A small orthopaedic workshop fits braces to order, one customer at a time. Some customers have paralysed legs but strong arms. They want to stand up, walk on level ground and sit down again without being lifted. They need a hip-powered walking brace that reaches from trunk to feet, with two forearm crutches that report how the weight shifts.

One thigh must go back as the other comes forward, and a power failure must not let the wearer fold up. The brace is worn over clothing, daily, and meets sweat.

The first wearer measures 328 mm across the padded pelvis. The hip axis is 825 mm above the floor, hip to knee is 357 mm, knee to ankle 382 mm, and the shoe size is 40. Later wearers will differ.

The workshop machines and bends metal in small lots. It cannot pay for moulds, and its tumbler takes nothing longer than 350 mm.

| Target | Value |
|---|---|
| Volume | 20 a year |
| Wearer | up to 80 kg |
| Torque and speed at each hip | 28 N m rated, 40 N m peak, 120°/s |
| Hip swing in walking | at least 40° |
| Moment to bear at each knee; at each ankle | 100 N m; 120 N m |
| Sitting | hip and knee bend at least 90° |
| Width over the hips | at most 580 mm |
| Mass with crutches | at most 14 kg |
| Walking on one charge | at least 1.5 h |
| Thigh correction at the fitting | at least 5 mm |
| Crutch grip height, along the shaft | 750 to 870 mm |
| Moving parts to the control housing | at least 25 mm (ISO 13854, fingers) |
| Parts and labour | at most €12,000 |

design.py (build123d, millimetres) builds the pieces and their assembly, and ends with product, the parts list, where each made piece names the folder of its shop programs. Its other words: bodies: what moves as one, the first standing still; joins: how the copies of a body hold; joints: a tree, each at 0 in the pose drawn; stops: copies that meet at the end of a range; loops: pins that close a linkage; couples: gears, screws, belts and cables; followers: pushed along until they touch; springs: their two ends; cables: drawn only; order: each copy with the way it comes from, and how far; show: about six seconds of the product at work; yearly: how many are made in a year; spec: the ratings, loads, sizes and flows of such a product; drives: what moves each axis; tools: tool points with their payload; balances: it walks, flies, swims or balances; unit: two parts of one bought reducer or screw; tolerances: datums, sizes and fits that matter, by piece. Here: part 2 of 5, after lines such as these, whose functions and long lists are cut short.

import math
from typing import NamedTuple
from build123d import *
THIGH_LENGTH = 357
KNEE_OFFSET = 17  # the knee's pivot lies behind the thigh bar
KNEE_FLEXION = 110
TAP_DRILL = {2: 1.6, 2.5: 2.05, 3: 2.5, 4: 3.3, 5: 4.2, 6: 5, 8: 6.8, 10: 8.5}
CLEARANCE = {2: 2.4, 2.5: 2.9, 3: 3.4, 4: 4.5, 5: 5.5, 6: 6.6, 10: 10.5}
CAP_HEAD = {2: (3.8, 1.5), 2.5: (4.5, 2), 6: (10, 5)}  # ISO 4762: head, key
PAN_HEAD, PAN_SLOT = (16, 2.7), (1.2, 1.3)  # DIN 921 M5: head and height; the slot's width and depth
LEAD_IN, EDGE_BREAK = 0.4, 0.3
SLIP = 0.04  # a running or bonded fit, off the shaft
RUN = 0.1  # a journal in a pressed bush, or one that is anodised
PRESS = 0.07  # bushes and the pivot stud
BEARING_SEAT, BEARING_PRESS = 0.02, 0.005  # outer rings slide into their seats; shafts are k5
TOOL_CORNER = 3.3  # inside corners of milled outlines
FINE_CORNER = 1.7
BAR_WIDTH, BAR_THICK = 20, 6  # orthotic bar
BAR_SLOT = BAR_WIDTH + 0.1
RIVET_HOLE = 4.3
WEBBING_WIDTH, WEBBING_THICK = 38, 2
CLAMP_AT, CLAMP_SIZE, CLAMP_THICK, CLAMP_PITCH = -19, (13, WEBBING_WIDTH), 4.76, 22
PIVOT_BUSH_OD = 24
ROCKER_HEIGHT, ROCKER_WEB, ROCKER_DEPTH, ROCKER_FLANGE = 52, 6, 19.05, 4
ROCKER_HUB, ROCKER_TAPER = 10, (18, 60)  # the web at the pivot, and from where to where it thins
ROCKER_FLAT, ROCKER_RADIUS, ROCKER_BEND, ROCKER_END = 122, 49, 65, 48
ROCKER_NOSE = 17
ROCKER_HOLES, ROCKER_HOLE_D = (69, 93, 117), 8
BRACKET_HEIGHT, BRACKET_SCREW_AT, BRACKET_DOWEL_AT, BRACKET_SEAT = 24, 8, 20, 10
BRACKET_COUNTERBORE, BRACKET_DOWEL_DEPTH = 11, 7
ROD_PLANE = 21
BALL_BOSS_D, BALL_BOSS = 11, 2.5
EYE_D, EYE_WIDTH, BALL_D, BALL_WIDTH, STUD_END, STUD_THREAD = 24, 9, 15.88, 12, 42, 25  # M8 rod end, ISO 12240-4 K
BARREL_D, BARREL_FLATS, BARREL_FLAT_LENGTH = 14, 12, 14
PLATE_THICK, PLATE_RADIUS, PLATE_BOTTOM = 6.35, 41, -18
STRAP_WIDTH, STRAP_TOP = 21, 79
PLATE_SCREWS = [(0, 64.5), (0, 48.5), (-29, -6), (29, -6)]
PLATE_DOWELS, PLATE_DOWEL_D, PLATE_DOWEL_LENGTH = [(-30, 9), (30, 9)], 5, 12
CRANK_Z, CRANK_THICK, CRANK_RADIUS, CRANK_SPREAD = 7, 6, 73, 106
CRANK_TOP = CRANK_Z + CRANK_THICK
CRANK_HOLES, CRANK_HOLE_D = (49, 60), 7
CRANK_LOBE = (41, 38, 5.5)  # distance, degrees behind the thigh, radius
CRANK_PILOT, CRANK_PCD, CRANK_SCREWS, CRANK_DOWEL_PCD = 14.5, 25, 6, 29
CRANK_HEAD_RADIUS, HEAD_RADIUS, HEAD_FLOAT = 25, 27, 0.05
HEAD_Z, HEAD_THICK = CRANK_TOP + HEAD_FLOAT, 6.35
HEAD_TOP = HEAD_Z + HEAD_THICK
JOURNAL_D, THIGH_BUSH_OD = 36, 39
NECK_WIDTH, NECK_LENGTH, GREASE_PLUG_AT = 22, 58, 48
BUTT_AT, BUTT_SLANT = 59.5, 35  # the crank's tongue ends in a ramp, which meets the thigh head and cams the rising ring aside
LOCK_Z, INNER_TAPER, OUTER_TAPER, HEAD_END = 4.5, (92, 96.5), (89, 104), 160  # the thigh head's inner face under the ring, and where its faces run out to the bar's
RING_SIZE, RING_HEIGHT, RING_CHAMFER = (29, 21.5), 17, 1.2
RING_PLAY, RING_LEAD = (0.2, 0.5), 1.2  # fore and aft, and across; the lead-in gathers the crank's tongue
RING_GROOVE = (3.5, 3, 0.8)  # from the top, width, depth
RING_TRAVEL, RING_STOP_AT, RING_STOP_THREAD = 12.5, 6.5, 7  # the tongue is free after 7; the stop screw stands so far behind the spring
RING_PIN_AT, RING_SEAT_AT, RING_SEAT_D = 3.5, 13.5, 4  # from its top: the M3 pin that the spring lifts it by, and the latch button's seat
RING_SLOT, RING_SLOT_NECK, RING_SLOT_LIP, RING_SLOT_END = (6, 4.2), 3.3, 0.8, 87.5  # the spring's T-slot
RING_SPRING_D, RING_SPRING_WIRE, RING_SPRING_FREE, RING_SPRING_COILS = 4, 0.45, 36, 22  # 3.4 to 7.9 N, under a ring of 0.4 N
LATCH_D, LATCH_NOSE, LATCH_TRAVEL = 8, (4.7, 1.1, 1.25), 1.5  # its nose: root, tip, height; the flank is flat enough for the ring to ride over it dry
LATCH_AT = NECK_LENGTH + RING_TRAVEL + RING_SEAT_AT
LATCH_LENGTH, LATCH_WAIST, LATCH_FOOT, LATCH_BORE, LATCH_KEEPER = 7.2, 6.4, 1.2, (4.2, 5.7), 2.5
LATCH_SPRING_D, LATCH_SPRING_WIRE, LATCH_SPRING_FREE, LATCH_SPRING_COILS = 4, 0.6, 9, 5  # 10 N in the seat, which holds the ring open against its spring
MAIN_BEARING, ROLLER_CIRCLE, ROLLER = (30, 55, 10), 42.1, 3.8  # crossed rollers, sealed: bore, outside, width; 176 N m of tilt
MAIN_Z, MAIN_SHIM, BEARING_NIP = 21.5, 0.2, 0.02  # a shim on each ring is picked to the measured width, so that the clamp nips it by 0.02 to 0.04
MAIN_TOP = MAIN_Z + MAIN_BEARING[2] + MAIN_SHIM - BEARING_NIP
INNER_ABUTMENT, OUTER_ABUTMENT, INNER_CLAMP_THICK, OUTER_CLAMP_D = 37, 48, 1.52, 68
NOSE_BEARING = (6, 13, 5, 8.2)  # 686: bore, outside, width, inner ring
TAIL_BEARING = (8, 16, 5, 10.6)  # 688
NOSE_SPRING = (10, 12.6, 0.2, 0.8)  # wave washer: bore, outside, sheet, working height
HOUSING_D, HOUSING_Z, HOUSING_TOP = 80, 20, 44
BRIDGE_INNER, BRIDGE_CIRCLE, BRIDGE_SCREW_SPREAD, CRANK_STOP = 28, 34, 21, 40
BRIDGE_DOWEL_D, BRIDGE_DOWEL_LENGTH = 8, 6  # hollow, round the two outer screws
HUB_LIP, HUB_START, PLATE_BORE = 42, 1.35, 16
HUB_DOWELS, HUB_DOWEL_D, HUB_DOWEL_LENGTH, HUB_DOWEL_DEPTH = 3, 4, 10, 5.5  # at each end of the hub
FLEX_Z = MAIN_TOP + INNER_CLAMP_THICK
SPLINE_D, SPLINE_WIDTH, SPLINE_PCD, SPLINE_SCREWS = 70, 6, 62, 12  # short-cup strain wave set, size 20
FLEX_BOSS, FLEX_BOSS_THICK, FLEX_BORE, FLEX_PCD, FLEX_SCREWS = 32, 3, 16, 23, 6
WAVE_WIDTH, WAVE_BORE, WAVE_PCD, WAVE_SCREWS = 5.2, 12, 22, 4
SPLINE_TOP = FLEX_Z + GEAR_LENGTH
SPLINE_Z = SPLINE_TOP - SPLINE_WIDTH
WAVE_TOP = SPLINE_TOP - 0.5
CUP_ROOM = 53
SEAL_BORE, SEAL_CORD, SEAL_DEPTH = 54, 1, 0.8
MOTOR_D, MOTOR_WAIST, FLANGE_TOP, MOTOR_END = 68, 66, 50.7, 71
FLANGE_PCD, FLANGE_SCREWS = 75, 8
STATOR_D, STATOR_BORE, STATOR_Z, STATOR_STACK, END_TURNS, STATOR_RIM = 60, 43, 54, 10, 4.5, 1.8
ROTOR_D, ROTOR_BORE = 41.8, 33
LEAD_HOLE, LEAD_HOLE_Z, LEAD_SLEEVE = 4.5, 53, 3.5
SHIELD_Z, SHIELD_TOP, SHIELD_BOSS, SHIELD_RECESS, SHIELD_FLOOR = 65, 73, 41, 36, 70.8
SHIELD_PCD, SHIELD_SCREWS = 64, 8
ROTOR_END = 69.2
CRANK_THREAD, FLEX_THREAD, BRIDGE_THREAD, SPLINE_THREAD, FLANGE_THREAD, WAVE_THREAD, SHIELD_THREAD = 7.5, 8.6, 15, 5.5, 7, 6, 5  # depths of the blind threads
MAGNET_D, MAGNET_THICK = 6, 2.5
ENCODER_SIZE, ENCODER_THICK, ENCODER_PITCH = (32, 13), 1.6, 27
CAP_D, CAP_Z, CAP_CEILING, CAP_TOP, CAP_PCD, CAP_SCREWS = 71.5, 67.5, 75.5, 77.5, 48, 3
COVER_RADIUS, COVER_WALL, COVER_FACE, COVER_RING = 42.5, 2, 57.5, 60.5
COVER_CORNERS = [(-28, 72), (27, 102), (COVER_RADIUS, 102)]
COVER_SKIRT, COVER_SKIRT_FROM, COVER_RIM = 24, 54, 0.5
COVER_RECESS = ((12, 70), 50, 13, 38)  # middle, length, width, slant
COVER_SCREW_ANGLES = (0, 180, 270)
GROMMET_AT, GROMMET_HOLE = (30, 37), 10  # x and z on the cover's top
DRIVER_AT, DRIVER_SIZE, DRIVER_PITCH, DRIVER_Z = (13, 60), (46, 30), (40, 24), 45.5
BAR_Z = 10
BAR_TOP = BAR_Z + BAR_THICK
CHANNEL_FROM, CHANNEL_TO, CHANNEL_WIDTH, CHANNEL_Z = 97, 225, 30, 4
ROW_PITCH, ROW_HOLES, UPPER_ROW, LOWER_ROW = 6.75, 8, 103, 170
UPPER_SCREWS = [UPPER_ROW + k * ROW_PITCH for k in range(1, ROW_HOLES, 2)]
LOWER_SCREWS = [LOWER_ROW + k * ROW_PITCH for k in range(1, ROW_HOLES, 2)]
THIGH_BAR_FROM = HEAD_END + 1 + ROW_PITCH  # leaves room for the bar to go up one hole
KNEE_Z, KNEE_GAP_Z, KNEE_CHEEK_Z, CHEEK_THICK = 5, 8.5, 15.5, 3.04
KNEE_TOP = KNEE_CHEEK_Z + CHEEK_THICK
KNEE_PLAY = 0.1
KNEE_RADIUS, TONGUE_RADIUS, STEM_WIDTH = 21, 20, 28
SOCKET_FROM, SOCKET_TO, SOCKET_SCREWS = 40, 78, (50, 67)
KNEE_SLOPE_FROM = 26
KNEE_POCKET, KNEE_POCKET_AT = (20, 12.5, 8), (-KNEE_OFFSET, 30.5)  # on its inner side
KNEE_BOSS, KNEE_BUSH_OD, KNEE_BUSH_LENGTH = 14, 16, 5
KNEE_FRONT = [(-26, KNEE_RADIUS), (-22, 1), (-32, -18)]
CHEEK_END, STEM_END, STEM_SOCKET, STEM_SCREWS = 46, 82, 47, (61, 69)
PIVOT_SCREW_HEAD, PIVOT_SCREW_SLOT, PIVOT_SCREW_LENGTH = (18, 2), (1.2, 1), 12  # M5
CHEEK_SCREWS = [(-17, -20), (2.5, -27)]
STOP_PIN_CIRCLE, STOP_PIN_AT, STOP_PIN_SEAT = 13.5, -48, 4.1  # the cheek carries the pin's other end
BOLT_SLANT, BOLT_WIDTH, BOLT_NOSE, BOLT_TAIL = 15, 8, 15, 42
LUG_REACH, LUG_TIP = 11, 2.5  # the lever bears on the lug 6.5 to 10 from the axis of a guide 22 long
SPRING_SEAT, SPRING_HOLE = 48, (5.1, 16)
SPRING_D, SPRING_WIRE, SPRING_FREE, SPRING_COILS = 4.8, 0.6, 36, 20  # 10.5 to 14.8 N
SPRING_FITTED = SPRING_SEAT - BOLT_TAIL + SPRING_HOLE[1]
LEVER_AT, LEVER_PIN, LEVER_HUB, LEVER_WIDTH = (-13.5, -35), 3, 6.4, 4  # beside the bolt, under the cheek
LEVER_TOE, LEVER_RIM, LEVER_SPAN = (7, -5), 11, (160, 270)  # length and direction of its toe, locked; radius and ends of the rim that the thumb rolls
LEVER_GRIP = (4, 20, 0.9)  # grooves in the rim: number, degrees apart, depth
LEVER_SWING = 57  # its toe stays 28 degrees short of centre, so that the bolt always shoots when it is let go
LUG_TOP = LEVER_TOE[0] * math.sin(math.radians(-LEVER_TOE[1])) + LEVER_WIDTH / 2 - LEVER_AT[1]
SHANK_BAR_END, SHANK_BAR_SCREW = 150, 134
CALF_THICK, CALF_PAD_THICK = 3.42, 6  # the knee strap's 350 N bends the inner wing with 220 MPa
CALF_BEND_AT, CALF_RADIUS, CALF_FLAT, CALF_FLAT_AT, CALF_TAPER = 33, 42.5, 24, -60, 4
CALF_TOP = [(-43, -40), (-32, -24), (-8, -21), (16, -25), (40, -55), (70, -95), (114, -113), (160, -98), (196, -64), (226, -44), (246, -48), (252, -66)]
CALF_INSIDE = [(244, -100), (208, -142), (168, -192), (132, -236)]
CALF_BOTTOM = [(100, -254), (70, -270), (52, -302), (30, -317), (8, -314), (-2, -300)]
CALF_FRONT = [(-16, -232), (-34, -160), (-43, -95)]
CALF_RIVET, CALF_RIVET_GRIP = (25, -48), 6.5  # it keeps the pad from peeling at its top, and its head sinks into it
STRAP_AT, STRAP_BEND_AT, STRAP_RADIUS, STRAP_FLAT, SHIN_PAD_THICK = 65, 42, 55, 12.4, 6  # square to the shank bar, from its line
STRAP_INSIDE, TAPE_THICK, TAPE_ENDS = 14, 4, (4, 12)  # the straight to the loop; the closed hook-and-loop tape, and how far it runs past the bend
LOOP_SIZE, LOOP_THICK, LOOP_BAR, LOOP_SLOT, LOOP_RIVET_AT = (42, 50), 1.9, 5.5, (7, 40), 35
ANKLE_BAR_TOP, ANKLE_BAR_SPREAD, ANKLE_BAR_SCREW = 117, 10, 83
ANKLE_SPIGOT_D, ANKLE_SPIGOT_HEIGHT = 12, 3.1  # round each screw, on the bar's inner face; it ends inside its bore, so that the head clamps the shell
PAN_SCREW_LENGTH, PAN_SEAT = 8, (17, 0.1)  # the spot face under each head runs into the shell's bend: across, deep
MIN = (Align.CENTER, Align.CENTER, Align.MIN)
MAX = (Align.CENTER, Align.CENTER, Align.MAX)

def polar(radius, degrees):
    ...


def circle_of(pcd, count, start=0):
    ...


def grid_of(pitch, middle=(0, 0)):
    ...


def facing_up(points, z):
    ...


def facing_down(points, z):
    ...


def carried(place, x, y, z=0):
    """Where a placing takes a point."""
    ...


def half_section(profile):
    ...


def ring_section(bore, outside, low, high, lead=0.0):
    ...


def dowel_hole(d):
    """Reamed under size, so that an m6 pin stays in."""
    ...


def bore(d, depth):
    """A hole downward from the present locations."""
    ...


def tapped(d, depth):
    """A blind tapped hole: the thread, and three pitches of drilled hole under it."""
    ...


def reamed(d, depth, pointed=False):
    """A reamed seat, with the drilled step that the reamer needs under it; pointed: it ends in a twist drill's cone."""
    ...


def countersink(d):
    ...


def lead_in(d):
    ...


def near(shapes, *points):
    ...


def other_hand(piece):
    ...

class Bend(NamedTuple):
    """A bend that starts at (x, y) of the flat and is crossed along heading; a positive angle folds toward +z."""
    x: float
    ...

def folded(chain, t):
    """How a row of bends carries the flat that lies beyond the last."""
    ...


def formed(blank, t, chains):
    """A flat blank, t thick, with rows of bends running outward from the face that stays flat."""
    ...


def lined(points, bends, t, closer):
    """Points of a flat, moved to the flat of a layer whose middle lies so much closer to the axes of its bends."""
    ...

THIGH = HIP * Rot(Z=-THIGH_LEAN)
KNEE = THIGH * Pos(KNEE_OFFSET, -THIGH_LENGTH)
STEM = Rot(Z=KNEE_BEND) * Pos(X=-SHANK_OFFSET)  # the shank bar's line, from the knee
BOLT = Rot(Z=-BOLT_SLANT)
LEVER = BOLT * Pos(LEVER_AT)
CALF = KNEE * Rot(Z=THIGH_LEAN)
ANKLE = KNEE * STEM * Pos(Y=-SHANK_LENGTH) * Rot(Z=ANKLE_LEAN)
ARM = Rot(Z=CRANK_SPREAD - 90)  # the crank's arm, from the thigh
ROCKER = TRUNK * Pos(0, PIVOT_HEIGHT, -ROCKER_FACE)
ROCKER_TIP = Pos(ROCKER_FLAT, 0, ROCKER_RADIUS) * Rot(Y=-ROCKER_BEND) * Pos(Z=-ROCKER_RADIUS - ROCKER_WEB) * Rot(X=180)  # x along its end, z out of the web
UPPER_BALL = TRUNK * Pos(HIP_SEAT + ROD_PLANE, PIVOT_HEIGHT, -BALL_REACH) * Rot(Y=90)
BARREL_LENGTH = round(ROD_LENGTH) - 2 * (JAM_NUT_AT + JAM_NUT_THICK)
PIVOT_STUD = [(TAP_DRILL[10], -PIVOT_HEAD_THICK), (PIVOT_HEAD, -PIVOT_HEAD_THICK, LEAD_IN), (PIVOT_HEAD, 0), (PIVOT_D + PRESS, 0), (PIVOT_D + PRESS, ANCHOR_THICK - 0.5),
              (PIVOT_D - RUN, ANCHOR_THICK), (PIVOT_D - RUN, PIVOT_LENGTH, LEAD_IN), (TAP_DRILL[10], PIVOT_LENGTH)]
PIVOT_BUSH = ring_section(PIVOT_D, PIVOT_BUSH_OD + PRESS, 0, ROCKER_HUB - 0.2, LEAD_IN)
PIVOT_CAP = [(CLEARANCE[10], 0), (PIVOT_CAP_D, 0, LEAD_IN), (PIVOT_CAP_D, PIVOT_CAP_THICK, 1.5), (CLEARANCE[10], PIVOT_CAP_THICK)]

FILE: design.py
def make_pivot_stud():
    with BuildPart() as stud:
        revolve(half_section(PIVOT_STUD), Axis.Z)
        Hole(10 / 2)
    return stud.part


def make_pivot_bush():
    with BuildPart() as bush:
        revolve(half_section(PIVOT_BUSH), Axis.Z)
    return bush.part


def make_pivot_cap():
    with BuildPart() as cap:
        revolve(half_section(PIVOT_CAP), Axis.Z)
    return cap.part


ROCKER_SECTION = [(k * y, z) for k in (1, -1) for y, z in [(ROCKER_HEIGHT / 2, 0), (ROCKER_HEIGHT / 2, -ROCKER_DEPTH), (ROCKER_HEIGHT / 2 - ROCKER_FLANGE, -ROCKER_DEPTH), (ROCKER_HEIGHT / 2 - ROCKER_FLANGE, -ROCKER_WEB)][::k]]
ROCKER_SLOPE = list(zip(ROCKER_TAPER, (-ROCKER_HUB, -ROCKER_WEB)))


def make_rocker():
    """A channel, flanges outward, bent round the pelvis. The rods twist it as well as bend it, so its web thickens toward the pivot."""
    section = Face(Wire.make_polygon([(0, y, z) for y, z in ROCKER_SECTION]))
    with BuildPart() as rocker:
        extrude(section, ROCKER_FLAT, dir=(1, 0, 0))
        with BuildSketch(Plane.XZ):
            Polygon((0, -ROCKER_WEB), (0, -ROCKER_HUB), *ROCKER_SLOPE, align=None)
        extrude(amount=ROCKER_HEIGHT / 2 - ROCKER_FLANGE, both=True)
        revolve(Pos(X=ROCKER_FLAT) * section, Axis((ROCKER_FLAT, 0, ROCKER_RADIUS), (0, -1, 0)), ROCKER_BEND)
        with BuildSketch(Plane(ROCKER_TIP)):
            Polygon((0, -ROCKER_HEIGHT / 2), (ROCKER_END, -ROCKER_NOSE + 2), (ROCKER_END, ROCKER_NOSE - 2), (0, ROCKER_HEIGHT / 2), align=None)
            fillet(vertices().group_by(Axis.X)[-1], ROCKER_NOSE)
            with Locations((BRACKET_SCREW_AT, 0)):
                Circle(CLEARANCE[6] / 2, mode=Mode.SUBTRACT)
            with Locations((BRACKET_DOWEL_AT, 0)):
                Circle(5 / 2, mode=Mode.SUBTRACT)
        extrude(amount=-ROCKER_WEB)
        with Locations([(x, 0) for x in ROCKER_HOLES]):
            bore(ROCKER_HOLE_D, ROCKER_WEB)
        mirror(about=Plane.YZ)
        bore(PIVOT_BUSH_OD, ROCKER_HUB)
        with Locations(facing_down([(0, 0)], -ROCKER_HUB)):
            lead_in(PIVOT_BUSH_OD)
    return rocker.part


BRACKET = ROCKER * ROCKER_TIP
BRACKET_BALL = BRACKET.inverse() * UPPER_BALL * Pos(Z=-BALL_WIDTH / 2)  # the face that the ball is bolted to


def make_rocker_bracket():
    """A wedge that turns the rocker's slanted end square to the hip axis."""
    with BuildPart() as bracket:
        Box(ROCKER_END - 3, BRACKET_HEIGHT, 40, align=(Align.MIN, Align.CENTER, Align.MIN))
        fillet(bracket.edges().filter_by(Axis.Z).group_by(Axis.X)[-1], 8)
        split(bisect_by=Plane(BRACKET_BALL).offset(-BALL_BOSS), keep=Keep.BOTTOM)
        with Locations(BRACKET_BALL):
            Cylinder(BALL_BOSS_D / 2, BALL_BOSS, align=MAX)
            bore(8, 20)
        with Locations((BRACKET_SCREW_AT, 0, BRACKET_SEAT)):
            Cylinder(BRACKET_COUNTERBORE / 2, 30, align=MIN, mode=Mode.SUBTRACT)
            bore(CLEARANCE[6], BRACKET_SEAT)
        with Locations(facing_down([(BRACKET_DOWEL_AT, 0)], 0)):
            bore(dowel_hole(5), BRACKET_DOWEL_DEPTH)
    return bracket.part


TURNBUCKLE = ring_section(TAP_DRILL[8], BARREL_D, 0, BARREL_LENGTH, LEAD_IN)
TURNBUCKLE_THREAD = 19


def make_turnbuckle():
    """Tapped right-hand at one end and left-hand at the other."""
    with BuildPart() as barrel:
        revolve(half_section(TURNBUCKLE), Axis.Z)
        with Locations(Pos(Z=BARREL_LENGTH), Rot(X=180)):
            bore(8, TURNBUCKLE_THREAD)
        with Locations((0, 0, BARREL_LENGTH / 2)), GridLocations(0, BARREL_FLATS + 4, 1, 2):
            Box(BARREL_D, 4, BARREL_FLAT_LENGTH, mode=Mode.SUBTRACT)
    return barrel.part


# ================================================================ hip
BRIDGE_SCREWS = [polar(BRIDGE_CIRCLE, 90 + k * BRIDGE_SCREW_SPREAD) for k in (-1, 0, 1)]
BRIDGE_DOWELS = BRIDGE_SCREWS[::2]
ENCODER_SCREWS = circle_of(ENCODER_PITCH, 2)
CRANK_HOLE_CIRCLE = circle_of(CRANK_PCD, CRANK_SCREWS)
CRANK_DOWELS = circle_of(CRANK_DOWEL_PCD, HUB_DOWELS, 30)
FLEX_HOLES = circle_of(FLEX_PCD, FLEX_SCREWS, 30)
FLEX_DOWELS = circle_of(FLEX_PCD, HUB_DOWELS)
SPLINE_HOLES = circle_of(SPLINE_PCD, SPLINE_SCREWS, 15)
WAVE_HOLES = circle_of(WAVE_PCD, WAVE_SCREWS)
FLANGE_HOLES = circle_of(FLANGE_PCD, FLANGE_SCREWS, 22.5)
COVER_HOLES = [polar(FLANGE_PCD / 2, a) for a in COVER_SCREW_ANGLES]
SHIELD_HOLES = circle_of(SHIELD_PCD, SHIELD_SCREWS, 22.5)
CAP_HOLES = circle_of(CAP_PCD, CAP_SCREWS, 270)
HUB_END = FLEX_Z + 2
NOSE_BEARING_Z = HUB_END - NOSE_BEARING[2]
NOSE_FLOOR = NOSE_BEARING_Z - NOSE_SPRING[3]
MAIN_SEAT, NOSE_SEAT, TAIL_SEAT = (sizes[1] + BEARING_SEAT for sizes in (MAIN_BEARING, NOSE_BEARING, TAIL_BEARING))
MAIN_SHAFT, NOSE_SHAFT, TAIL_SHAFT = (sizes[0] + BEARING_PRESS for sizes in (MAIN_BEARING, NOSE_BEARING, TAIL_BEARING))


def hip_plate_flat():
    with BuildSketch() as blank:
        Circle(PLATE_RADIUS)
        with Locations((0, PLATE_BOTTOM)):
            Rectangle(3 * PLATE_RADIUS, PLATE_RADIUS, align=(Align.CENTER, Align.MAX), mode=Mode.SUBTRACT)
        SlotCenterPoint((0, STRAP_TOP / 2), (0, STRAP_TOP - STRAP_WIDTH / 2), STRAP_WIDTH)
        fillet([v for v in blank.vertices() if v.Y < PLATE_RADIUS], 7)
        Circle(PLATE_BORE / 2, mode=Mode.SUBTRACT)
    return blank.sketch, PLATE_THICK, []


def make_hip_plate():
    with BuildPart() as plate:
        extrude(hip_plate_flat()[0], PLATE_THICK, dir=(0, 0, 1))
        with Locations(facing_up(BRIDGE_DOWELS, PLATE_THICK)):
            reamed(dowel_hole(BRIDGE_DOWEL_D), BRIDGE_DOWEL_LENGTH / 2)
        for points, d in ((PLATE_SCREWS, 5), (PLATE_DOWELS, dowel_hole(PLATE_DOWEL_D)), (BRIDGE_SCREWS, CLEARANCE[5]), (ENCODER_SCREWS, 2)):
            with Locations(points):
                Hole(d / 2)
        with Locations(facing_down(BRIDGE_SCREWS, 0)):
            countersink(5)
    return plate.part


GEAR_HOUSING = [(2 * BRIDGE_INNER, PLATE_THICK), (HOUSING_D, PLATE_THICK), (HOUSING_D, HOUSING_TOP, LEAD_IN), (SPLINE_D, HOUSING_TOP, LEAD_IN), (SPLINE_D, SPLINE_Z - 0.5),
                (OUTER_CLAMP_D + RUN, SPLINE_Z - 0.5, LEAD_IN), (OUTER_CLAMP_D + RUN, MAIN_TOP), (MAIN_SEAT, MAIN_TOP, LEAD_IN), (MAIN_SEAT, MAIN_Z), (OUTER_ABUTMENT, MAIN_Z),
                (OUTER_ABUTMENT, HOUSING_Z), (2 * BRIDGE_INNER, HOUSING_Z)]
OUTER_CLAMP = [(OUTER_ABUTMENT, MAIN_TOP), (OUTER_CLAMP_D, MAIN_TOP, LEAD_IN), (OUTER_CLAMP_D, SPLINE_Z, LEAD_IN), (SEAL_BORE + 2.4, SPLINE_Z), (SEAL_BORE + 2.4, SPLINE_Z - SEAL_DEPTH),
               (CUP_ROOM, SPLINE_Z - SEAL_DEPTH), (CUP_ROOM, MAIN_TOP + 1.2), (OUTER_ABUTMENT, MAIN_TOP + 1.2)]
BRIDGE_APEX = BAR_WIDTH / 2 / math.cos(math.radians(CRANK_STOP))


def make_gear_housing():
    """Its bridge reaches over crank and thigh to the hip plate, and is the stop of both."""
    with BuildPart() as housing:
        revolve(half_section(GEAR_HOUSING), Axis.Z)
        with BuildSketch():
            Rectangle(2 * HOUSING_D, 2 * HOUSING_D)
            with Locations((0, BRIDGE_APEX)):
                Polygon((0, 0), polar(HOUSING_D, CRANK_STOP), polar(HOUSING_D, 180 - CRANK_STOP), align=None, mode=Mode.SUBTRACT)
        extrude(amount=HOUSING_Z, mode=Mode.SUBTRACT)
        with Locations(facing_down(BRIDGE_SCREWS, PLATE_THICK)):
            tapped(5, BRIDGE_THREAD)
        with Locations(facing_down(BRIDGE_DOWELS, PLATE_THICK)):
            reamed(BRIDGE_DOWEL_D, BRIDGE_DOWEL_LENGTH / 2 + 0.3)
        with Locations(facing_up(SPLINE_HOLES, MAIN_TOP)):
            tapped(3, SPLINE_THREAD)
        with Locations(facing_up(FLANGE_HOLES, HOUSING_TOP)):
            tapped(2.5, FLANGE_THREAD)
    return housing.part


def make_outer_clamp():
    """Lies between the circular spline and the main bearing; the spline's screws draw all three tight."""
    with BuildPart() as clamp:
        revolve(half_section(OUTER_CLAMP), Axis.Z)
        with Locations(SPLINE_HOLES):
            Hole(CLEARANCE[3] / 2)
    return clamp.part


def inner_clamp_flat():
    with BuildSketch() as blank:
        Circle(INNER_ABUTMENT / 2)
        for points, d in (([(0, 0)], FLEX_BORE + 0.3), (FLEX_HOLES, CLEARANCE[4]), (FLEX_DOWELS, HUB_DOWEL_D + 0.3)):
            with Locations(points):
                Circle(d / 2, mode=Mode.SUBTRACT)
    return blank.sketch, INNER_CLAMP_THICK, []


def make_inner_clamp():
    """Lies under the flexspline, and holds the main bearing's inner ring on the hub."""
    with BuildPart() as clamp:
        extrude(inner_clamp_flat()[0], INNER_CLAMP_THICK)
    return clamp.part


HUB = [(0, HUB_START), (CRANK_PILOT - 0.02, HUB_START, LEAD_IN), (CRANK_PILOT - 0.02, CRANK_TOP), (JOURNAL_D - RUN, CRANK_TOP, LEAD_IN), (JOURNAL_D - RUN, HEAD_TOP + HEAD_FLOAT),
       (HUB_LIP, HEAD_TOP + HEAD_FLOAT), (HUB_LIP, MAIN_Z - 0.5), (INNER_ABUTMENT, MAIN_Z - 0.5), (INNER_ABUTMENT, MAIN_Z), (MAIN_SHAFT, MAIN_Z), (MAIN_SHAFT, MAIN_TOP, LEAD_IN),
       (FLEX_BORE - 0.02, MAIN_TOP), (FLEX_BORE - 0.02, HUB_END, 0.3), (NOSE_SEAT, HUB_END, 0.3), (NOSE_SEAT, NOSE_FLOOR), (0, NOSE_FLOOR)]
HUB_DOWEL_HOLES = facing_down(CRANK_DOWELS, CRANK_TOP), facing_up(FLEX_DOWELS, MAIN_TOP)
THIGH_BUSH = ring_section(JOURNAL_D, THIGH_BUSH_OD + PRESS, HEAD_Z, HEAD_TOP, 0.3)


def make_hub():
    """Dowels take the torque in from the flexspline and out to the crank: 1.16 kN each at the drive's 40 N m, 1.65 at the reducer's 57.
    The crank's are solid, in holes reamed together. The flexspline's are spring pins (5.6 kN in single shear), which give to the scatter of its bought holes."""
    with BuildPart() as hub:
        revolve(half_section(HUB), Axis.Z)
        with Locations(facing_down([(0, 0)], HUB_START)):
            bore(MAGNET_D + 0.1, MAGNET_THICK + 0.3)
        with Locations(facing_down(CRANK_HOLE_CIRCLE, CRANK_TOP)):
            tapped(4, CRANK_THREAD)
        with Locations(facing_up(FLEX_HOLES, MAIN_TOP)):
            tapped(4, FLEX_THREAD)
        with Locations(HUB_DOWEL_HOLES[0]):
            reamed(dowel_hole(HUB_DOWEL_D), HUB_DOWEL_DEPTH, pointed=True)
        with Locations(HUB_DOWEL_HOLES[1]):
            bore(HUB_DOWEL_D, HUB_DOWEL_DEPTH)
    return hub.part


def make_thigh_bush():
    with BuildPart() as bush:
        revolve(half_section(THIGH_BUSH), Axis.Z)
    return bush.part


def head_outline(radius, end):
    """The round head with its neck, which steps in where the lock ring's lead-in meets it."""
    step, shoulder = (NECK_WIDTH - BAR_WIDTH) / 2, NECK_LENGTH + RING_LEAD + RING_PLAY[0] / 2
    with BuildSketch() as outline:
        Circle(radius)
        Polygon(*[(k * x, y) for k in (1, -1) for x, y in [(BAR_WIDTH / 2, -end), (BAR_WIDTH / 2, -shoulder), (NECK_WIDTH / 2, step - shoulder), (NECK_WIDTH / 2, 0)][::k]], align=None)
    return outline.sketch


BUTT = Pos(Y=-BUTT_AT) * Rot(Z=-BUTT_SLANT)
NECK_ROOTS = [(k * NECK_WIDTH / 2, -math.sqrt(HEAD_RADIUS ** 2 - NECK_WIDTH ** 2 / 4)) for k in (-1, 1)]

def make_left_crank():
    """Arm for the push rod, and a tongue that the lock ring holds to the thigh."""
    reach, angle, radius = CRANK_LOBE
    with BuildPart() as crank:
        with BuildSketch(Plane.XY.offset(CRANK_Z)) as outline:
            add(head_outline(CRANK_HEAD_RADIUS, NECK_LENGTH + RING_HEIGHT))
            with Locations(BUTT):
                Rectangle(3 * BAR_WIDTH, 2 * BAR_WIDTH, align=(Align.CENTER, Align.MAX), mode=Mode.SUBTRACT)
            fillet(outline.vertices().sort_by(Axis.Y)[0], RING_LEAD)
            with Locations(ARM * Pos(X=CRANK_RADIUS / 2)):
                SlotCenterToCenter(CRANK_RADIUS, BAR_WIDTH)
            with Locations(Rot(Z=angle) * Pos(Y=-reach / 2)):
                SlotCenterToCenter(reach, 2 * radius, rotation=90)
            roots = [polar(CRANK_HEAD_RADIUS, a) for a in (CRANK_SPREAD - 66, CRANK_SPREAD - 114, angle - 77)]
            fillet(near(outline.vertices(), *roots, *NECK_ROOTS), FINE_CORNER)
            with Locations([ARM * Pos(X=x) for x in CRANK_HOLES]):
                Circle(CRANK_HOLE_D / 2, mode=Mode.SUBTRACT)
            Circle(CRANK_PILOT / 2, mode=Mode.SUBTRACT)
        extrude(amount=CRANK_THICK)
        with Locations(ARM * Pos(CRANK_RADIUS, 0, ROD_PLANE - BALL_WIDTH / 2)):
            Cylinder(BALL_BOSS_D / 2, BALL_BOSS, align=MAX)
            Hole(8 / 2)
        with Locations((0, 0, CRANK_TOP)):
            lead_in(CRANK_PILOT)
        with Locations(CRANK_DOWELS):
            Hole(HUB_DOWEL_D / 2)
        with Locations(facing_down(CRANK_HOLE_CIRCLE, CRANK_Z)):
            Hole(CLEARANCE[4] / 2)
            countersink(4)
    return crank.part


def make_right_crank():
    return other_hand(make_left_crank())


HEAD_SIDE = [(-HEAD_RADIUS - 1, LOCK_Z), *zip(INNER_TAPER, (LOCK_Z, BAR_Z)), (HEAD_END, BAR_Z), (HEAD_END, BAR_TOP), *zip(OUTER_TAPER[::-1], (BAR_TOP, HEAD_TOP)), (-HEAD_RADIUS - 1, HEAD_TOP)]
RING_SLOT_Z = LOCK_Z + RING_SLOT_LIP
RING_STOP = Pos(RING_STOP_AT, -NECK_LENGTH - RING_HEIGHT - RING_TRAVEL - CAP_HEAD[2.5][0] / 2, LOCK_Z) * Rot(X=180)
LATCH_FOOT_Z = HEAD_TOP - LATCH_LENGTH
LATCH_FLOOR = LATCH_FOOT_Z - LATCH_TRAVEL
LATCH_KEEPER_HOLE = Pos(BAR_WIDTH / 2, -LATCH_AT, LATCH_FOOT_Z + LATCH_FOOT + LATCH_KEEPER / 2) * Rot(Y=90)


def make_left_thigh_head():
    """Turns freely on the hub when the lock ring is down, for sitting. The plugged hole greases its face on the crank."""
    with BuildPart() as head:
        with BuildSketch(Plane.XY.offset(LOCK_Z)) as outline:
            add(head_outline(HEAD_RADIUS, HEAD_END))
            fillet(near(outline.vertices(), *NECK_ROOTS), TOOL_CORNER)
        extrude(amount=HEAD_TOP - LOCK_Z)
        with BuildSketch(Plane.YZ):
            Polygon(*[(-along, z) for along, z in HEAD_SIDE], align=None)
        extrude(amount=2 * HEAD_RADIUS, both=True, mode=Mode.INTERSECT)
        with Locations(BUTT):
            Box(200, 200, HEAD_Z, align=(Align.CENTER, Align.MIN, Align.MIN), mode=Mode.SUBTRACT)
        for width, z, depth in ((RING_SLOT_NECK, LOCK_Z, RING_SLOT_LIP), (RING_SLOT[0], RING_SLOT_Z, RING_SLOT[1])):
            with BuildSketch(Plane.XY.offset(z)):
                SlotCenterPoint((0, -NECK_LENGTH), (0, -RING_SLOT_END), width)
            extrude(amount=depth, mode=Mode.SUBTRACT)
        with Locations(RING_STOP):
            tapped(2.5, RING_STOP_THREAD)
        with Locations((0, 0, HEAD_TOP)):
            Hole(THIGH_BUSH_OD / 2)
            lead_in(THIGH_BUSH_OD)
        with Locations((0, -GREASE_PLUG_AT)):
            Hole(5 / 2)
        with Locations((0, -LATCH_AT, HEAD_TOP)):
            bore(LATCH_D, HEAD_TOP - LATCH_FLOOR)
        with Locations(LATCH_KEEPER_HOLE):
            bore(LATCH_KEEPER, BAR_WIDTH / 2)
        with Locations([(0, -y, BAR_TOP) for y in UPPER_SCREWS]):
            Hole(CLEARANCE[4] / 2)
            countersink(4)
    return head.part


def make_right_thigh_head():
    return other_hand(make_left_thigh_head())


RING = THIGH * Pos(0, -NECK_LENGTH, (LOCK_Z + HEAD_TOP) / 2) * Rot(X=90)
RING_WINDOW = (BAR_WIDTH + RING_PLAY[0], HEAD_TOP - LOCK_Z + RING_PLAY[1])
RING_PIN, RING_SEAT = (Pos(0, -RING_SIZE[1] / 2, at) * Rot(X=90) for at in (RING_PIN_AT, RING_SEAT_AT))
RING_SEAT_DEPTH, RING_SEAT_POINT = (RING_SIZE[1] + RING_WINDOW[1]) / 2 + 0.4, 0.3 * RING_SEAT_D
RING_SPRING_SEAT = RING_SLOT_END + round(math.sqrt(RING_SLOT[0] ** 2 - RING_SPRING_D ** 2) / 2, 1)
RING_SPRING_FITTED = RING_SPRING_SEAT - NECK_LENGTH - RING_PIN_AT - 3 / 2


def make_lock_ring():
    """Sprung upward, into lock. Pushed right down, it stays on the latch button, for sitting; pushed off that, it snaps over the crank's tongue as the wearer stands up."""
    at, width, depth = RING_GROOVE
    with BuildPart() as ring:
        with BuildSketch():
            RectangleRounded(*RING_SIZE, 4)
        extrude(amount=RING_HEIGHT)
        chamfer(ring.edges().group_by(Axis.Z)[-1], RING_CHAMFER)
        with BuildSketch(Plane.XY.offset(at)):
            Rectangle(RING_SIZE[0] + 2, RING_SIZE[1] + 2)
            RectangleRounded(RING_SIZE[0] - 2 * depth, RING_SIZE[1] - 2 * depth, 4 - depth, mode=Mode.SUBTRACT)
        extrude(amount=width, mode=Mode.SUBTRACT)
        Box(*RING_WINDOW, RING_HEIGHT, align=MIN, mode=Mode.SUBTRACT)
        with BuildSketch():
            RectangleRounded(*(size + 2 * RING_LEAD for size in RING_WINDOW), RING_LEAD + 1)
        extrude(amount=RING_LEAD + 0.5, taper=45, mode=Mode.SUBTRACT)
        with Locations(RING_PIN):
            bore(3, RING_SIZE[1] / 2)
        with Locations(RING_SEAT):  # drilled through the inner wall, into the outer one
            bore(RING_SEAT_D, RING_SEAT_DEPTH)
        with Locations(RING_SEAT * Pos(Z=-RING_SEAT_DEPTH)):
            Cone(0, RING_SEAT_D / 2, RING_SEAT_POINT, align=MAX, mode=Mode.SUBTRACT)
    return ring.part


def make_ring_spring():
    with BuildPart() as spring:
        revolve(half_section(ring_section(RING_SPRING_D - 2 * RING_SPRING_WIRE, RING_SPRING_D, 0, RING_SPRING_FITTED)), Axis.Z)
    return spring.part


LATCH_TIP = LATCH_LENGTH + LATCH_NOSE[2]
LATCH_BUTTON = [(LATCH_BORE[0], 0), (LATCH_D - RUN, 0, 0.3), (LATCH_D - RUN, LATCH_LENGTH, 0.3), (LATCH_NOSE[0], LATCH_LENGTH), (LATCH_NOSE[1], LATCH_TIP), (0, LATCH_TIP),
                (0, LATCH_BORE[1]), (LATCH_BORE[0], LATCH_BORE[1])]
LATCH_GROOVE = (LATCH_WAIST, LATCH_FOOT, LATCH_FOOT + LATCH_KEEPER + LATCH_TRAVEL)
LATCH_SPRING_FITTED = LATCH_BORE[1] + LATCH_TRAVEL


def make_latch_button():
    """The ring rides over its nose, which then holds it open. A set screw in its groove keeps it in the thigh head."""
    with BuildPart() as button:
        revolve(half_section(LATCH_BUTTON), Axis.Z)
        revolve(half_section(ring_section(LATCH_GROOVE[0], 2 * LATCH_D, *LATCH_GROOVE[1:])), Axis.Z, mode=Mode.SUBTRACT)
    return button.part


def make_latch_spring():
    with BuildPart() as spring:
        revolve(half_section(ring_section(LATCH_SPRING_D - 2 * LATCH_SPRING_WIRE, LATCH_SPRING_D, 0, LATCH_SPRING_FITTED)), Axis.Z)
    return spring.part


STATOR_TOP = STATOR_Z + STATOR_STACK
ROTOR_SHAFT = [(0, NOSE_BEARING_Z + 0.3), (NOSE_SHAFT, NOSE_BEARING_Z + 0.3, 0.3), (NOSE_SHAFT, HUB_END), (NOSE_BEARING[0] + 2, HUB_END), (NOSE_BEARING[0] + 2, WAVE_TOP - WAVE_WIDTH),
               (WAVE_BORE - 0.02, WAVE_TOP - WAVE_WIDTH, LEAD_IN), (WAVE_BORE - 0.02, WAVE_TOP), (WAVE_PCD + 6, WAVE_TOP, LEAD_IN), (WAVE_PCD + 6, STATOR_Z - 2), (ROTOR_BORE + 3, STATOR_Z - 2, LEAD_IN),
               (ROTOR_BORE + 3, STATOR_Z), (ROTOR_BORE - SLIP, STATOR_Z), (ROTOR_BORE - SLIP, STATOR_TOP, LEAD_IN), (TAIL_BEARING[0] + 2.4, STATOR_TOP), (TAIL_BEARING[0] + 2.4, SHIELD_Z),
               (TAIL_SHAFT, SHIELD_Z), (TAIL_SHAFT, ROTOR_END, 0.3), (0, ROTOR_END)]
MOTOR_HOUSING = [(SPLINE_D, HOUSING_TOP, LEAD_IN), (HOUSING_D, HOUSING_TOP, LEAD_IN), (HOUSING_D, FLANGE_TOP, LEAD_IN), (MOTOR_D, FLANGE_TOP), (MOTOR_D, MOTOR_END, 0.3), (STATOR_D + 0.05, MOTOR_END, 0.3),
                 (STATOR_D + 0.05, STATOR_Z), (STATOR_D - 2, STATOR_Z), (STATOR_D - 2, SPLINE_TOP + 2), (SPLINE_D, SPLINE_TOP + 2)]
MOTOR_WAIST_SPAN = (57.5, 63.5)
END_SHIELD = [(TAIL_SEAT, SHIELD_Z, 0.3), (SHIELD_BOSS, SHIELD_Z, LEAD_IN), (SHIELD_BOSS, MOTOR_END - 1.5), (STATOR_D + 0.02, MOTOR_END - 1.5, 0.3), (STATOR_D + 0.02, MOTOR_END), (MOTOR_D, MOTOR_END),
              (MOTOR_D, SHIELD_TOP, 0.3), (SHIELD_RECESS, SHIELD_TOP, LEAD_IN), (SHIELD_RECESS, SHIELD_FLOOR), (TAIL_BEARING[1] - 2.5, SHIELD_FLOOR), (TAIL_BEARING[1] - 2.5, SHIELD_Z + TAIL_BEARING[2]),
              (TAIL_SEAT, SHIELD_Z + TAIL_BEARING[2])]


def make_rotor_shaft():
    """The tail bearing locates it; the nose bearing floats in the hub, on a wave washer."""
    with BuildPart() as shaft:
        revolve(half_section(ROTOR_SHAFT), Axis.Z)
        with Locations((0, 0, ROTOR_END)):
            bore(MAGNET_D + 0.1, MAGNET_THICK)
        with Locations(facing_down(WAVE_HOLES, WAVE_TOP)):
            tapped(3, WAVE_THREAD)
    return shaft.part


def make_motor_housing():
    with BuildPart() as housing:
        revolve(half_section(MOTOR_HOUSING), Axis.Z)
        revolve(half_section(ring_section(MOTOR_WAIST, HOUSING_D, *MOTOR_WAIST_SPAN)), Axis.Z, mode=Mode.SUBTRACT)
        for points, d in ((FLANGE_HOLES, CLEARANCE[2.5]), (COVER_HOLES, 2.5)):
            with Locations(facing_up(points, FLANGE_TOP)):
                bore(d, FLANGE_TOP - HOUSING_TOP)
        with Locations(facing_up(SHIELD_HOLES, MOTOR_END)):
            tapped(2, SHIELD_THREAD)
        with Locations(Pos(0, HOUSING_D / 2, LEAD_HOLE_Z) * Rot(X=-90)):
            bore(LEAD_HOLE, HOUSING_D / 4)
    return housing.part


def make_end_shield():
    with BuildPart() as shield:
        revolve(half_section(END_SHIELD), Axis.Z)
        for points, d in ((SHIELD_HOLES, 2.2), (CAP_HOLES, 2.5), (ENCODER_SCREWS, 2)):
            with Locations(points):
                Hole(d / 2)
    return shield.part


def make_motor_cap():
    """Covers the rotor's encoder; a duct takes its lead to the hip cover."""
    with BuildPart() as cap:
        with Locations((0, 0, CAP_Z)):
            Cylinder(CAP_D / 2, CAP_TOP - CAP_Z, align=MIN)
        with Locations((0, MOTOR_D / 2 + 0.2, COVER_RING + 0.3)):
            Box(7, 6, CAP_TOP - COVER_RING - 0.3, align=(Align.CENTER, Align.MIN, Align.MIN))
        chamfer(cap.edges().group_by(Axis.Z)[-1], 1.5)
        with Locations((0, 0, CAP_CEILING)):
            bore(MOTOR_D + 0.4, CAP_CEILING)
            Box(3.4, MOTOR_D / 2 + 4.6, CAP_CEILING, align=(Align.CENTER, Align.MIN, Align.MAX), mode=Mode.SUBTRACT)
        with Locations(facing_up(CAP_HOLES, SHIELD_TOP)):
            Cylinder(4, CAP_CEILING - SHIELD_TOP, align=MIN)
        with Locations(facing_up(CAP_HOLES, CAP_TOP)):
            Hole(CLEARANCE[2.5] / 2)
            countersink(2.5)
    return cap.part


def cover_outline(inset):
    with BuildSketch() as outline:
        with BuildLine():
            front = polar(COVER_RADIUS, 168)
            FilletPolyline(front, *COVER_CORNERS, (COVER_RADIUS, 0), radius=8)
            ThreePointArc(front, (0, -COVER_RADIUS), (COVER_RADIUS, 0))
        make_face()
        if inset:
            offset(amount=-inset)
    return outline.sketch


DRIVER_HOLES = grid_of(DRIVER_PITCH, DRIVER_AT)
GROMMET = Pos(GROMMET_AT[0], COVER_CORNERS[-1][1], GROMMET_AT[1]) * Rot(X=-90)


def make_left_hip_cover():
    """Hides the gear housing and carries the motor's driver."""
    middle, length, width, slant = COVER_RECESS
    with BuildPart() as cover:
        extrude(Pos(Z=COVER_RIM) * cover_outline(0), COVER_FACE - COVER_RIM, dir=(0, 0, 1))
        fillet(cover.edges().group_by(Axis.Z)[-1], 2)
        with Locations((0, 0, COVER_FACE - 3)):
            Cylinder(COVER_RADIUS - 0.5, COVER_RING - COVER_FACE + 3, align=MIN)
        chamfer(cover.edges().group_by(Axis.Z)[-1], 1.5)
        extrude(cover_outline(COVER_WALL), COVER_FACE - COVER_WALL, dir=(0, 0, 1), mode=Mode.SUBTRACT)
        with Locations((0, COVER_SKIRT_FROM, 0)):  # room for crank and thigh
            Box(120, 120, COVER_SKIRT, align=(Align.CENTER, Align.MAX, Align.MIN), mode=Mode.SUBTRACT)
        with Locations(facing_up(COVER_HOLES, FLANGE_TOP)):
            Cylinder(3.5, COVER_FACE - FLANGE_TOP - 1, align=MIN)
        with Locations(facing_up(DRIVER_HOLES, DRIVER_Z)):
            Cylinder(2.7, COVER_FACE - DRIVER_Z - 1, align=MIN)
        with Locations(facing_down(DRIVER_HOLES, DRIVER_Z)):
            bore(1.75, 7)
        Hole(MOTOR_D / 2 + 0.3)
        with Locations(COVER_HOLES):
            Cylinder(CLEARANCE[2.5] / 2, COVER_RING, align=MIN, mode=Mode.SUBTRACT)
        with Locations((0, 0, COVER_RING)):  # the rotor encoder's lead
            Box(3.4, MOTOR_D / 2 + 4.8, 6, align=(Align.CENTER, Align.MIN, Align.MAX), mode=Mode.SUBTRACT)
        with BuildSketch(Plane.XY.offset(COVER_FACE)), Locations(middle):
            SlotOverall(length, width, rotation=slant)
        extrude(amount=-0.8, mode=Mode.SUBTRACT)
        with Locations(GROMMET * Pos(Z=1)):
            bore(GROMMET_HOLE, 2 * COVER_WALL + 2)
    return cover.part


def make_right_hip_cover():
    return other_hand(make_left_hip_cover())


# ================================================================ thigh and knee
def make_thigh_channel():
    """The thigh bar is made to the wearer, for a thigh of 330 to 411; at the fitting, the channel may go down one hole, or the bar up one. All eight screws hold in each place."""
    with BuildPart() as channel:
        with Locations((0, -CHANNEL_FROM, CHANNEL_Z)):
            Box(CHANNEL_WIDTH, CHANNEL_TO - CHANNEL_FROM, BAR_TOP - CHANNEL_Z, align=(Align.CENTER, Align.MAX, Align.MIN))
        fillet(channel.edges().filter_by(Axis.Z), 2)
        with Locations((0, 0, BAR_Z)):
            Box(BAR_SLOT, 3 * CHANNEL_TO, BAR_THICK, align=MIN, mode=Mode.SUBTRACT)
        with Locations([(0, -first - k * ROW_PITCH) for first in (UPPER_ROW, LOWER_ROW) for k in range(ROW_HOLES)]):
            Hole(4 / 2)
    return channel.part


THIGH_BAR_SCREWS = LOWER_SCREWS + [THIGH_LENGTH - y for y in SOCKET_SCREWS]


def make_thigh_bar():
    with BuildPart() as bar:
        with Locations((0, -THIGH_BAR_FROM, BAR_Z)):
            Box(BAR_WIDTH, THIGH_LENGTH - SOCKET_FROM - THIGH_BAR_FROM, BAR_THICK, align=(Align.CENTER, Align.MAX, Align.MIN))
        fillet(bar.edges().filter_by(Axis.Z), TOOL_CORNER + 0.2)
        with Locations([(0, -y, BAR_TOP) for y in THIGH_BAR_SCREWS]):
            Hole(CLEARANCE[4] / 2)
            countersink(4)
    return bar.part


KNEE_SLOPE = [(KNEE_SLOPE_FROM, KNEE_TOP), (SOCKET_FROM - 2, BAR_TOP)]


def make_left_knee_head():
    """Socket for the thigh bar, and a tongue with the lock's notch and the stop pin's slot."""
    front, rear = -KNEE_OFFSET - STEM_WIDTH / 2, -KNEE_OFFSET + STEM_WIDTH / 2
    with BuildPart() as head:
        with BuildSketch(Plane.XY.offset(KNEE_Z)) as outline:
            Circle(TONGUE_RADIUS)
            Polygon((front, SOCKET_TO), (front, 28), (-16, 0), (16, 0), (rear, SOCKET_FROM - 4), (rear, SOCKET_TO), align=None)
            fillet([v for v in outline.vertices() if v.Y > 1 and v.Y < SOCKET_TO], 7)
            with Locations(BOLT * Pos(Y=0.5 - BOLT_NOSE - 5)):
                RectangleRounded(BOLT_WIDTH + 0.05, 10, FINE_CORNER, mode=Mode.SUBTRACT)
            SlotArc(Edge.make_circle(STOP_PIN_CIRCLE, start_angle=STOP_PIN_AT - 1, end_angle=STOP_PIN_AT + KNEE_FLEXION), 4.2, mode=Mode.SUBTRACT)
            Circle(KNEE_BUSH_OD / 2, mode=Mode.SUBTRACT)
        extrude(amount=KNEE_TOP - KNEE_Z)
        with BuildSketch(Plane.YZ):
            Polygon(*KNEE_SLOPE, (SOCKET_TO, BAR_TOP), (SOCKET_TO, KNEE_TOP), align=None)
            for low, high in ((KNEE_Z, KNEE_GAP_Z + KNEE_PLAY), (KNEE_CHEEK_Z - KNEE_PLAY, KNEE_TOP)):
                with Locations((KNEE_RADIUS + 0.05, low)):
                    Rectangle(3 * KNEE_RADIUS, high - low, align=(Align.MAX, Align.MIN))
        extrude(amount=2 * KNEE_RADIUS, both=True, mode=Mode.SUBTRACT)
        with BuildSketch(Plane.XY.offset(BAR_Z)), Locations((-KNEE_OFFSET, SOCKET_FROM)):
            RectangleRounded(BAR_SLOT, SOCKET_TO, TOOL_CORNER, align=(Align.CENTER, Align.MIN))
        extrude(amount=KNEE_TOP, mode=Mode.SUBTRACT)
        with BuildSketch(Plane.XY.offset(KNEE_Z)), Locations(KNEE_POCKET_AT):
            RectangleRounded(*KNEE_POCKET[:2], 5)
        extrude(amount=KNEE_POCKET[2], mode=Mode.SUBTRACT)
        with Locations([(-KNEE_OFFSET, y) for y in SOCKET_SCREWS]):
            Hole(4 / 2)
    return head.part


def make_right_knee_head():
    return other_hand(make_left_knee_head())


def knee_outline(end):
    """Of the lower part and its cheek, down to that far along the shank."""
    stem = lambda x, y: tuple(carried(STEM, x, -y))[:2]
    half = STEM_WIDTH / 2
    with BuildSketch() as outline:
        with BuildLine():
            rear = polar(KNEE_RADIUS, -38)
            FilletPolyline((0, KNEE_RADIUS), *KNEE_FRONT, stem(-half, 32), stem(-half, end), stem(half, end), stem(half, 36), rear, radius=TOOL_CORNER)
            ThreePointArc(rear, (KNEE_RADIUS, 0), (0, KNEE_RADIUS))
        make_face()
    return outline.sketch


STOP_PIN = polar(STOP_PIN_CIRCLE, STOP_PIN_AT)
STRAP_SCREWS = [STRAP_AT + k * CLAMP_PITCH / 2 for k in (-1, 1)]


def lever_toe():
    length, heading = LEVER_TOE
    with BuildSketch() as toe, Locations(Rot(Z=heading) * Pos(X=length / 2)):
        SlotCenterToCenter(length, LEVER_WIDTH)
    return toe.sketch


def lever_sector(radius):
    first, last = LEVER_SPAN
    with BuildSketch() as sector:
        with BuildLine():
            CenterArc((0, 0), radius, first, last - first)
            Polyline(polar(radius, last), (0, 0), polar(radius, first))
        make_face()
        fillet(near(sector.vertices(), polar(radius, first), polar(radius, last)), 2)
    return sector.sketch


def lever_room():
    """Open to the front. Its roof stops the toe when the knee is locked, and the sector when it is free."""
    with BuildSketch() as room:
        Circle(LEVER_HUB / 2 + 0.9)
        add(lever_toe())
        add(Rot(Z=-LEVER_SWING) * lever_sector(LEVER_RIM + 0.4))
        with Locations((-LEVER_AT[0], -LEVER_AT[1] - SPRING_SEAT)):
            Rectangle(2 * KNEE_RADIUS, SPRING_SEAT - LUG_TOP + LEVER_WIDTH, align=(Align.MAX, Align.MIN))
    return room.sketch


def make_left_knee_body():
    """Carries the pivot and the lever, guides the greased bolt, and takes the shank bar on its inner side."""
    with BuildPart() as body:
        extrude(Pos(Z=KNEE_Z) * knee_outline(STEM_END), KNEE_CHEEK_Z - KNEE_Z, dir=(0, 0, 1))
        with BuildSketch(Plane.XY.offset(KNEE_GAP_Z)) as room:
            Circle(TONGUE_RADIUS + 0.4)
            Polygon((-50, -6), (-10, -6), (0, 0), (6, -17), (30, -30), (30, 30), (-50, 30), align=None)
            with Locations(BOLT):
                RectangleRounded(BOLT_WIDTH + 0.1, SPRING_SEAT, FINE_CORNER, align=(Align.CENTER, Align.MAX))
            add(LEVER * lever_room())
            Circle((KNEE_BOSS - SLIP) / 2, mode=Mode.SUBTRACT)
        extrude(amount=KNEE_TOP, mode=Mode.SUBTRACT)
        with BuildSketch(Plane.XY.offset(KNEE_Z)), Locations(STEM * Pos(Y=-STEM_SOCKET - 1)):
            RectangleRounded(BAR_SLOT, STEM_END, TOOL_CORNER, align=(Align.CENTER, Align.MAX))
        extrude(amount=BAR_THICK, mode=Mode.SUBTRACT)
        for places, d in (([(0, 0)], 5), ([STOP_PIN], dowel_hole(4)), ([LEVER], dowel_hole(LEVER_PIN)), (CHEEK_SCREWS, 3), ([STEM * Pos(Y=-y) for y in (*STEM_SCREWS, *STRAP_SCREWS)], 4)):
            with Locations(places):
                Hole(d / 2)
    return body.part


def make_right_knee_body():
    return other_hand(make_left_knee_body())


def knee_cheek_flat():
    with BuildSketch() as blank:
        add(knee_outline(CHEEK_END))
        Circle(CLEARANCE[5] / 2, mode=Mode.SUBTRACT)
    return blank.sketch, CHEEK_THICK, []


def make_left_knee_cheek():
    with BuildPart() as cheek:
        extrude(Pos(Z=KNEE_CHEEK_Z) * knee_cheek_flat()[0], CHEEK_THICK, dir=(0, 0, 1))
        with Locations(facing_up(CHEEK_SCREWS, KNEE_TOP)):
            Hole(CLEARANCE[3] / 2)
            countersink(3)
        with Locations(STOP_PIN):
            Hole(STOP_PIN_SEAT / 2)
    return cheek.part


def make_right_knee_cheek():
    return other_hand(make_left_knee_cheek())


BOLT_THICK = KNEE_CHEEK_Z - KNEE_GAP_Z - 2 * KNEE_PLAY
BOLT_Z = (KNEE_GAP_Z + KNEE_CHEEK_Z) / 2


KNEE_PIVOT_SCREW = [(0, -PIVOT_SCREW_LENGTH), (5, -PIVOT_SCREW_LENGTH, 0.5), (5, 0), (PIVOT_SCREW_HEAD[0], 0), (*PIVOT_SCREW_HEAD, 1), (0, PIVOT_SCREW_HEAD[1])]


def make_knee_pivot_screw():
    """Its wide, slotted head holds the cheek flat on the boss."""
    with BuildPart() as screw:
        revolve(half_section(KNEE_PIVOT_SCREW), Axis.Z)
        with Locations((0, 0, PIVOT_SCREW_HEAD[1])):
            Box(PIVOT_SCREW_SLOT[0], PIVOT_SCREW_HEAD[0], PIVOT_SCREW_SLOT[1], align=MAX, mode=Mode.SUBTRACT)
    return screw.part


SPRING_MOUTH = Pos(Y=-BOLT_TAIL) * Rot(X=90)


def make_knee_bolt():
    """Its spring lies in its tail; the lever presses on its lug."""
    half = BOLT_WIDTH / 2
    with BuildPart() as bolt:
        with BuildSketch() as outline:
            Polygon((half, -BOLT_NOSE), (-half, -BOLT_NOSE), (-half, -LUG_TOP), (-LUG_REACH, -LUG_TOP), (-LUG_REACH, -LUG_TOP - LUG_TIP), (-2 * half, -BOLT_TAIL), (half, -BOLT_TAIL), align=None)
            fillet(near(outline.vertices(), (half, -BOLT_NOSE), (-half, -BOLT_NOSE), (half, -BOLT_TAIL)), 1.5)
            fillet(outline.vertices().group_by(Axis.X)[0], 0.5)
            fillet(near(outline.vertices(), (-half, -LUG_TOP)), FINE_CORNER)
        extrude(amount=BOLT_THICK / 2, both=True)
        with Locations(SPRING_MOUTH):
            bore(*SPRING_HOLE)
    return bolt.part


def make_knee_spring():
    with BuildPart() as spring:
        revolve(half_section(ring_section(SPRING_D - 2 * SPRING_WIRE, SPRING_D, 0, SPRING_FITTED)), Axis.Z)
    return spring.part


def make_knee_lever():
    """A round rim, 5.5 proud of the knee, with nothing to snag. The wearer sits down with the knees locked, then rolls it up with a thumb, 10 N, and bends the knee."""
    count, pitch, depth = LEVER_GRIP
    with BuildPart() as lever:
        with BuildSketch() as outline:
            Circle(LEVER_HUB / 2)
            add(lever_toe())
            add(lever_sector(LEVER_RIM))
            roots = [polar(LEVER_HUB / 2, a) for a in (LEVER_TOE[1] - 39, LEVER_TOE[1] + 39, *LEVER_SPAN)]
            fillet(near(outline.vertices(), *roots), FINE_CORNER)
            with PolarLocations(LEVER_RIM + FINE_CORNER - depth, count, (sum(LEVER_SPAN) - (count - 1) * pitch) / 2, count * pitch):
                Circle(FINE_CORNER, mode=Mode.SUBTRACT)
            Circle((LEVER_PIN + RUN) / 2, mode=Mode.SUBTRACT)
        extrude(amount=BOLT_THICK / 2, both=True)
    return lever.part


# ================================================================ shank and foot
def make_shank_bar():
    with BuildPart() as bar:
        with Locations((0, -STEM_SOCKET - 1, KNEE_Z)):
            Box(BAR_WIDTH, SHANK_BAR_END - STEM_SOCKET - 1, BAR_THICK, align=(Align.CENTER, Align.MAX, Align.MIN))
        fillet(bar.edges().filter_by(Axis.Z), TOOL_CORNER + 0.2)
        with Locations([(0, -y) for y in STEM_SCREWS]):
            Hole(CLEARANCE[4] / 2)
        with Locations((0, -SHANK_BAR_SCREW)):
            Hole(5 / 2)
    return bar.part


ANKLE_BAR_HOLES = [(-ANKLE_BAR_SPREAD, ANKLE_BAR_TOP), (ANKLE_BAR_SPREAD, ANKLE_BAR_TOP), (0, ANKLE_BAR_SCREW)]
CALF_Z = KNEE_Z - CALF_THICK


def calf_bends(radius, t, at=CALF_BEND_AT, flat=CALF_FLAT):
    """Two quarter turns round the leg; the second leans, so that the shell narrows toward the ankle."""
    way = 1 if at > 0 else -1
    first = Bend(at, 0, 90 - 90 * way, -90, radius)
    return [first, Bend(at + way * (first.allowance(t) + flat), CALF_FLAT_AT, first.heading - way * CALF_TAPER, -90, radius)]

def calf_outline(closer):
    with BuildSketch() as outline:
        with BuildLine():
            Spline(lined(CALF_TOP + CALF_INSIDE + CALF_BOTTOM + CALF_FRONT, calf_bends(CALF_RADIUS, CALF_THICK), CALF_THICK, closer), periodic=True)
        make_face()
    return outline.sketch


def on_calf(frame, points):
    return [tuple(carried(CALF.inverse() * frame, *p))[:2] for p in points]


CALF_BENDS = calf_bends(CALF_RADIUS, CALF_THICK)
CALF_BORES = facing_down(on_calf(ANKLE, ANKLE_BAR_HOLES), 0)
STRAP = KNEE * STEM * Pos(0, -STRAP_AT, KNEE_CHEEK_Z)


def shin_bends(radius, t):
    """Two quarter turns round the shin; the second leans as the shell's inner side does."""
    first = Bend(-STRAP_BEND_AT, 0, 180, -90, radius, WEBBING_WIDTH)
    return [first, first._replace(x=first.x - first.allowance(t) - STRAP_FLAT, heading=180 + CALF_TAPER)]


def end_of(bend, t):
    """Where a bend that is crossed toward -x ends, on the strap's middle line."""
    return bend.x + bend.allowance(t) / math.cos(math.radians(bend.heading))


SHIN_BENDS = shin_bends(STRAP_RADIUS, WEBBING_THICK)
STRAP_TURN = Bend(end_of(SHIN_BENDS[1], WEBBING_THICK) - STRAP_INSIDE, 0, 180, 180, TAPE_THICK / 2, WEBBING_WIDTH)
CALF_INNER_WALL = CALF * Pos(Z=CALF_Z) * folded(CALF_BENDS, CALF_THICK)


def loop_on_flat():
    """The strap loop's place on the shell's flat: its bar lies in the strap's turn."""
    turn = CALF_INNER_WALL.inverse() * STRAP * folded(SHIN_BENDS, WEBBING_THICK) * STRAP_TURN.frame()
    along = Plane(turn).x_dir
    return Pos(turn.position.X, turn.position.Y) * Rot(Z=math.degrees(math.atan2(along.Y, along.X))) * Pos(X=-LOOP_BAR + 1)


LOOP_ON_FLAT = loop_on_flat()
LOOP = CALF_INNER_WALL * LOOP_ON_FLAT * Pos(Z=CALF_THICK)
LOOP_RIVETS = [(LOOP_RIVET_AT, k * CLAMP_PITCH / 2) for k in (-1, 1)]


def shank_shell_flat():
    fives = on_calf(KNEE * STEM, [(0, -SHANK_BAR_SCREW)]) + on_calf(ANKLE, ANKLE_BAR_HOLES)
    rivets = [CALF_RIVET, *[LOOP_ON_FLAT * Pos(p) for p in LOOP_RIVETS]]
    with BuildSketch() as blank:
        add(calf_outline(0))
        for points, d in ((fives, 5.2), (on_calf(KNEE * STEM, [(0, -y) for y in STEM_SCREWS]), CLEARANCE[4]), (rivets, RIVET_HOLE)):
            with Locations(points):
                Circle(d / 2, mode=Mode.SUBTRACT)
    return blank.sketch, CALF_THICK, [CALF_BENDS]


def make_left_shank_shell():
    with BuildPart() as shell:
        add(formed(*shank_shell_flat()))
        with Locations(CALF_BORES):
            bore(ANKLE_SPIGOT_D, CALF_THICK)
            with Locations((0, 0, -PAN_SEAT[1])):
                Cylinder(PAN_SEAT[0] / 2, PAN_HEAD[1], align=MIN, mode=Mode.SUBTRACT)
    return shell.part
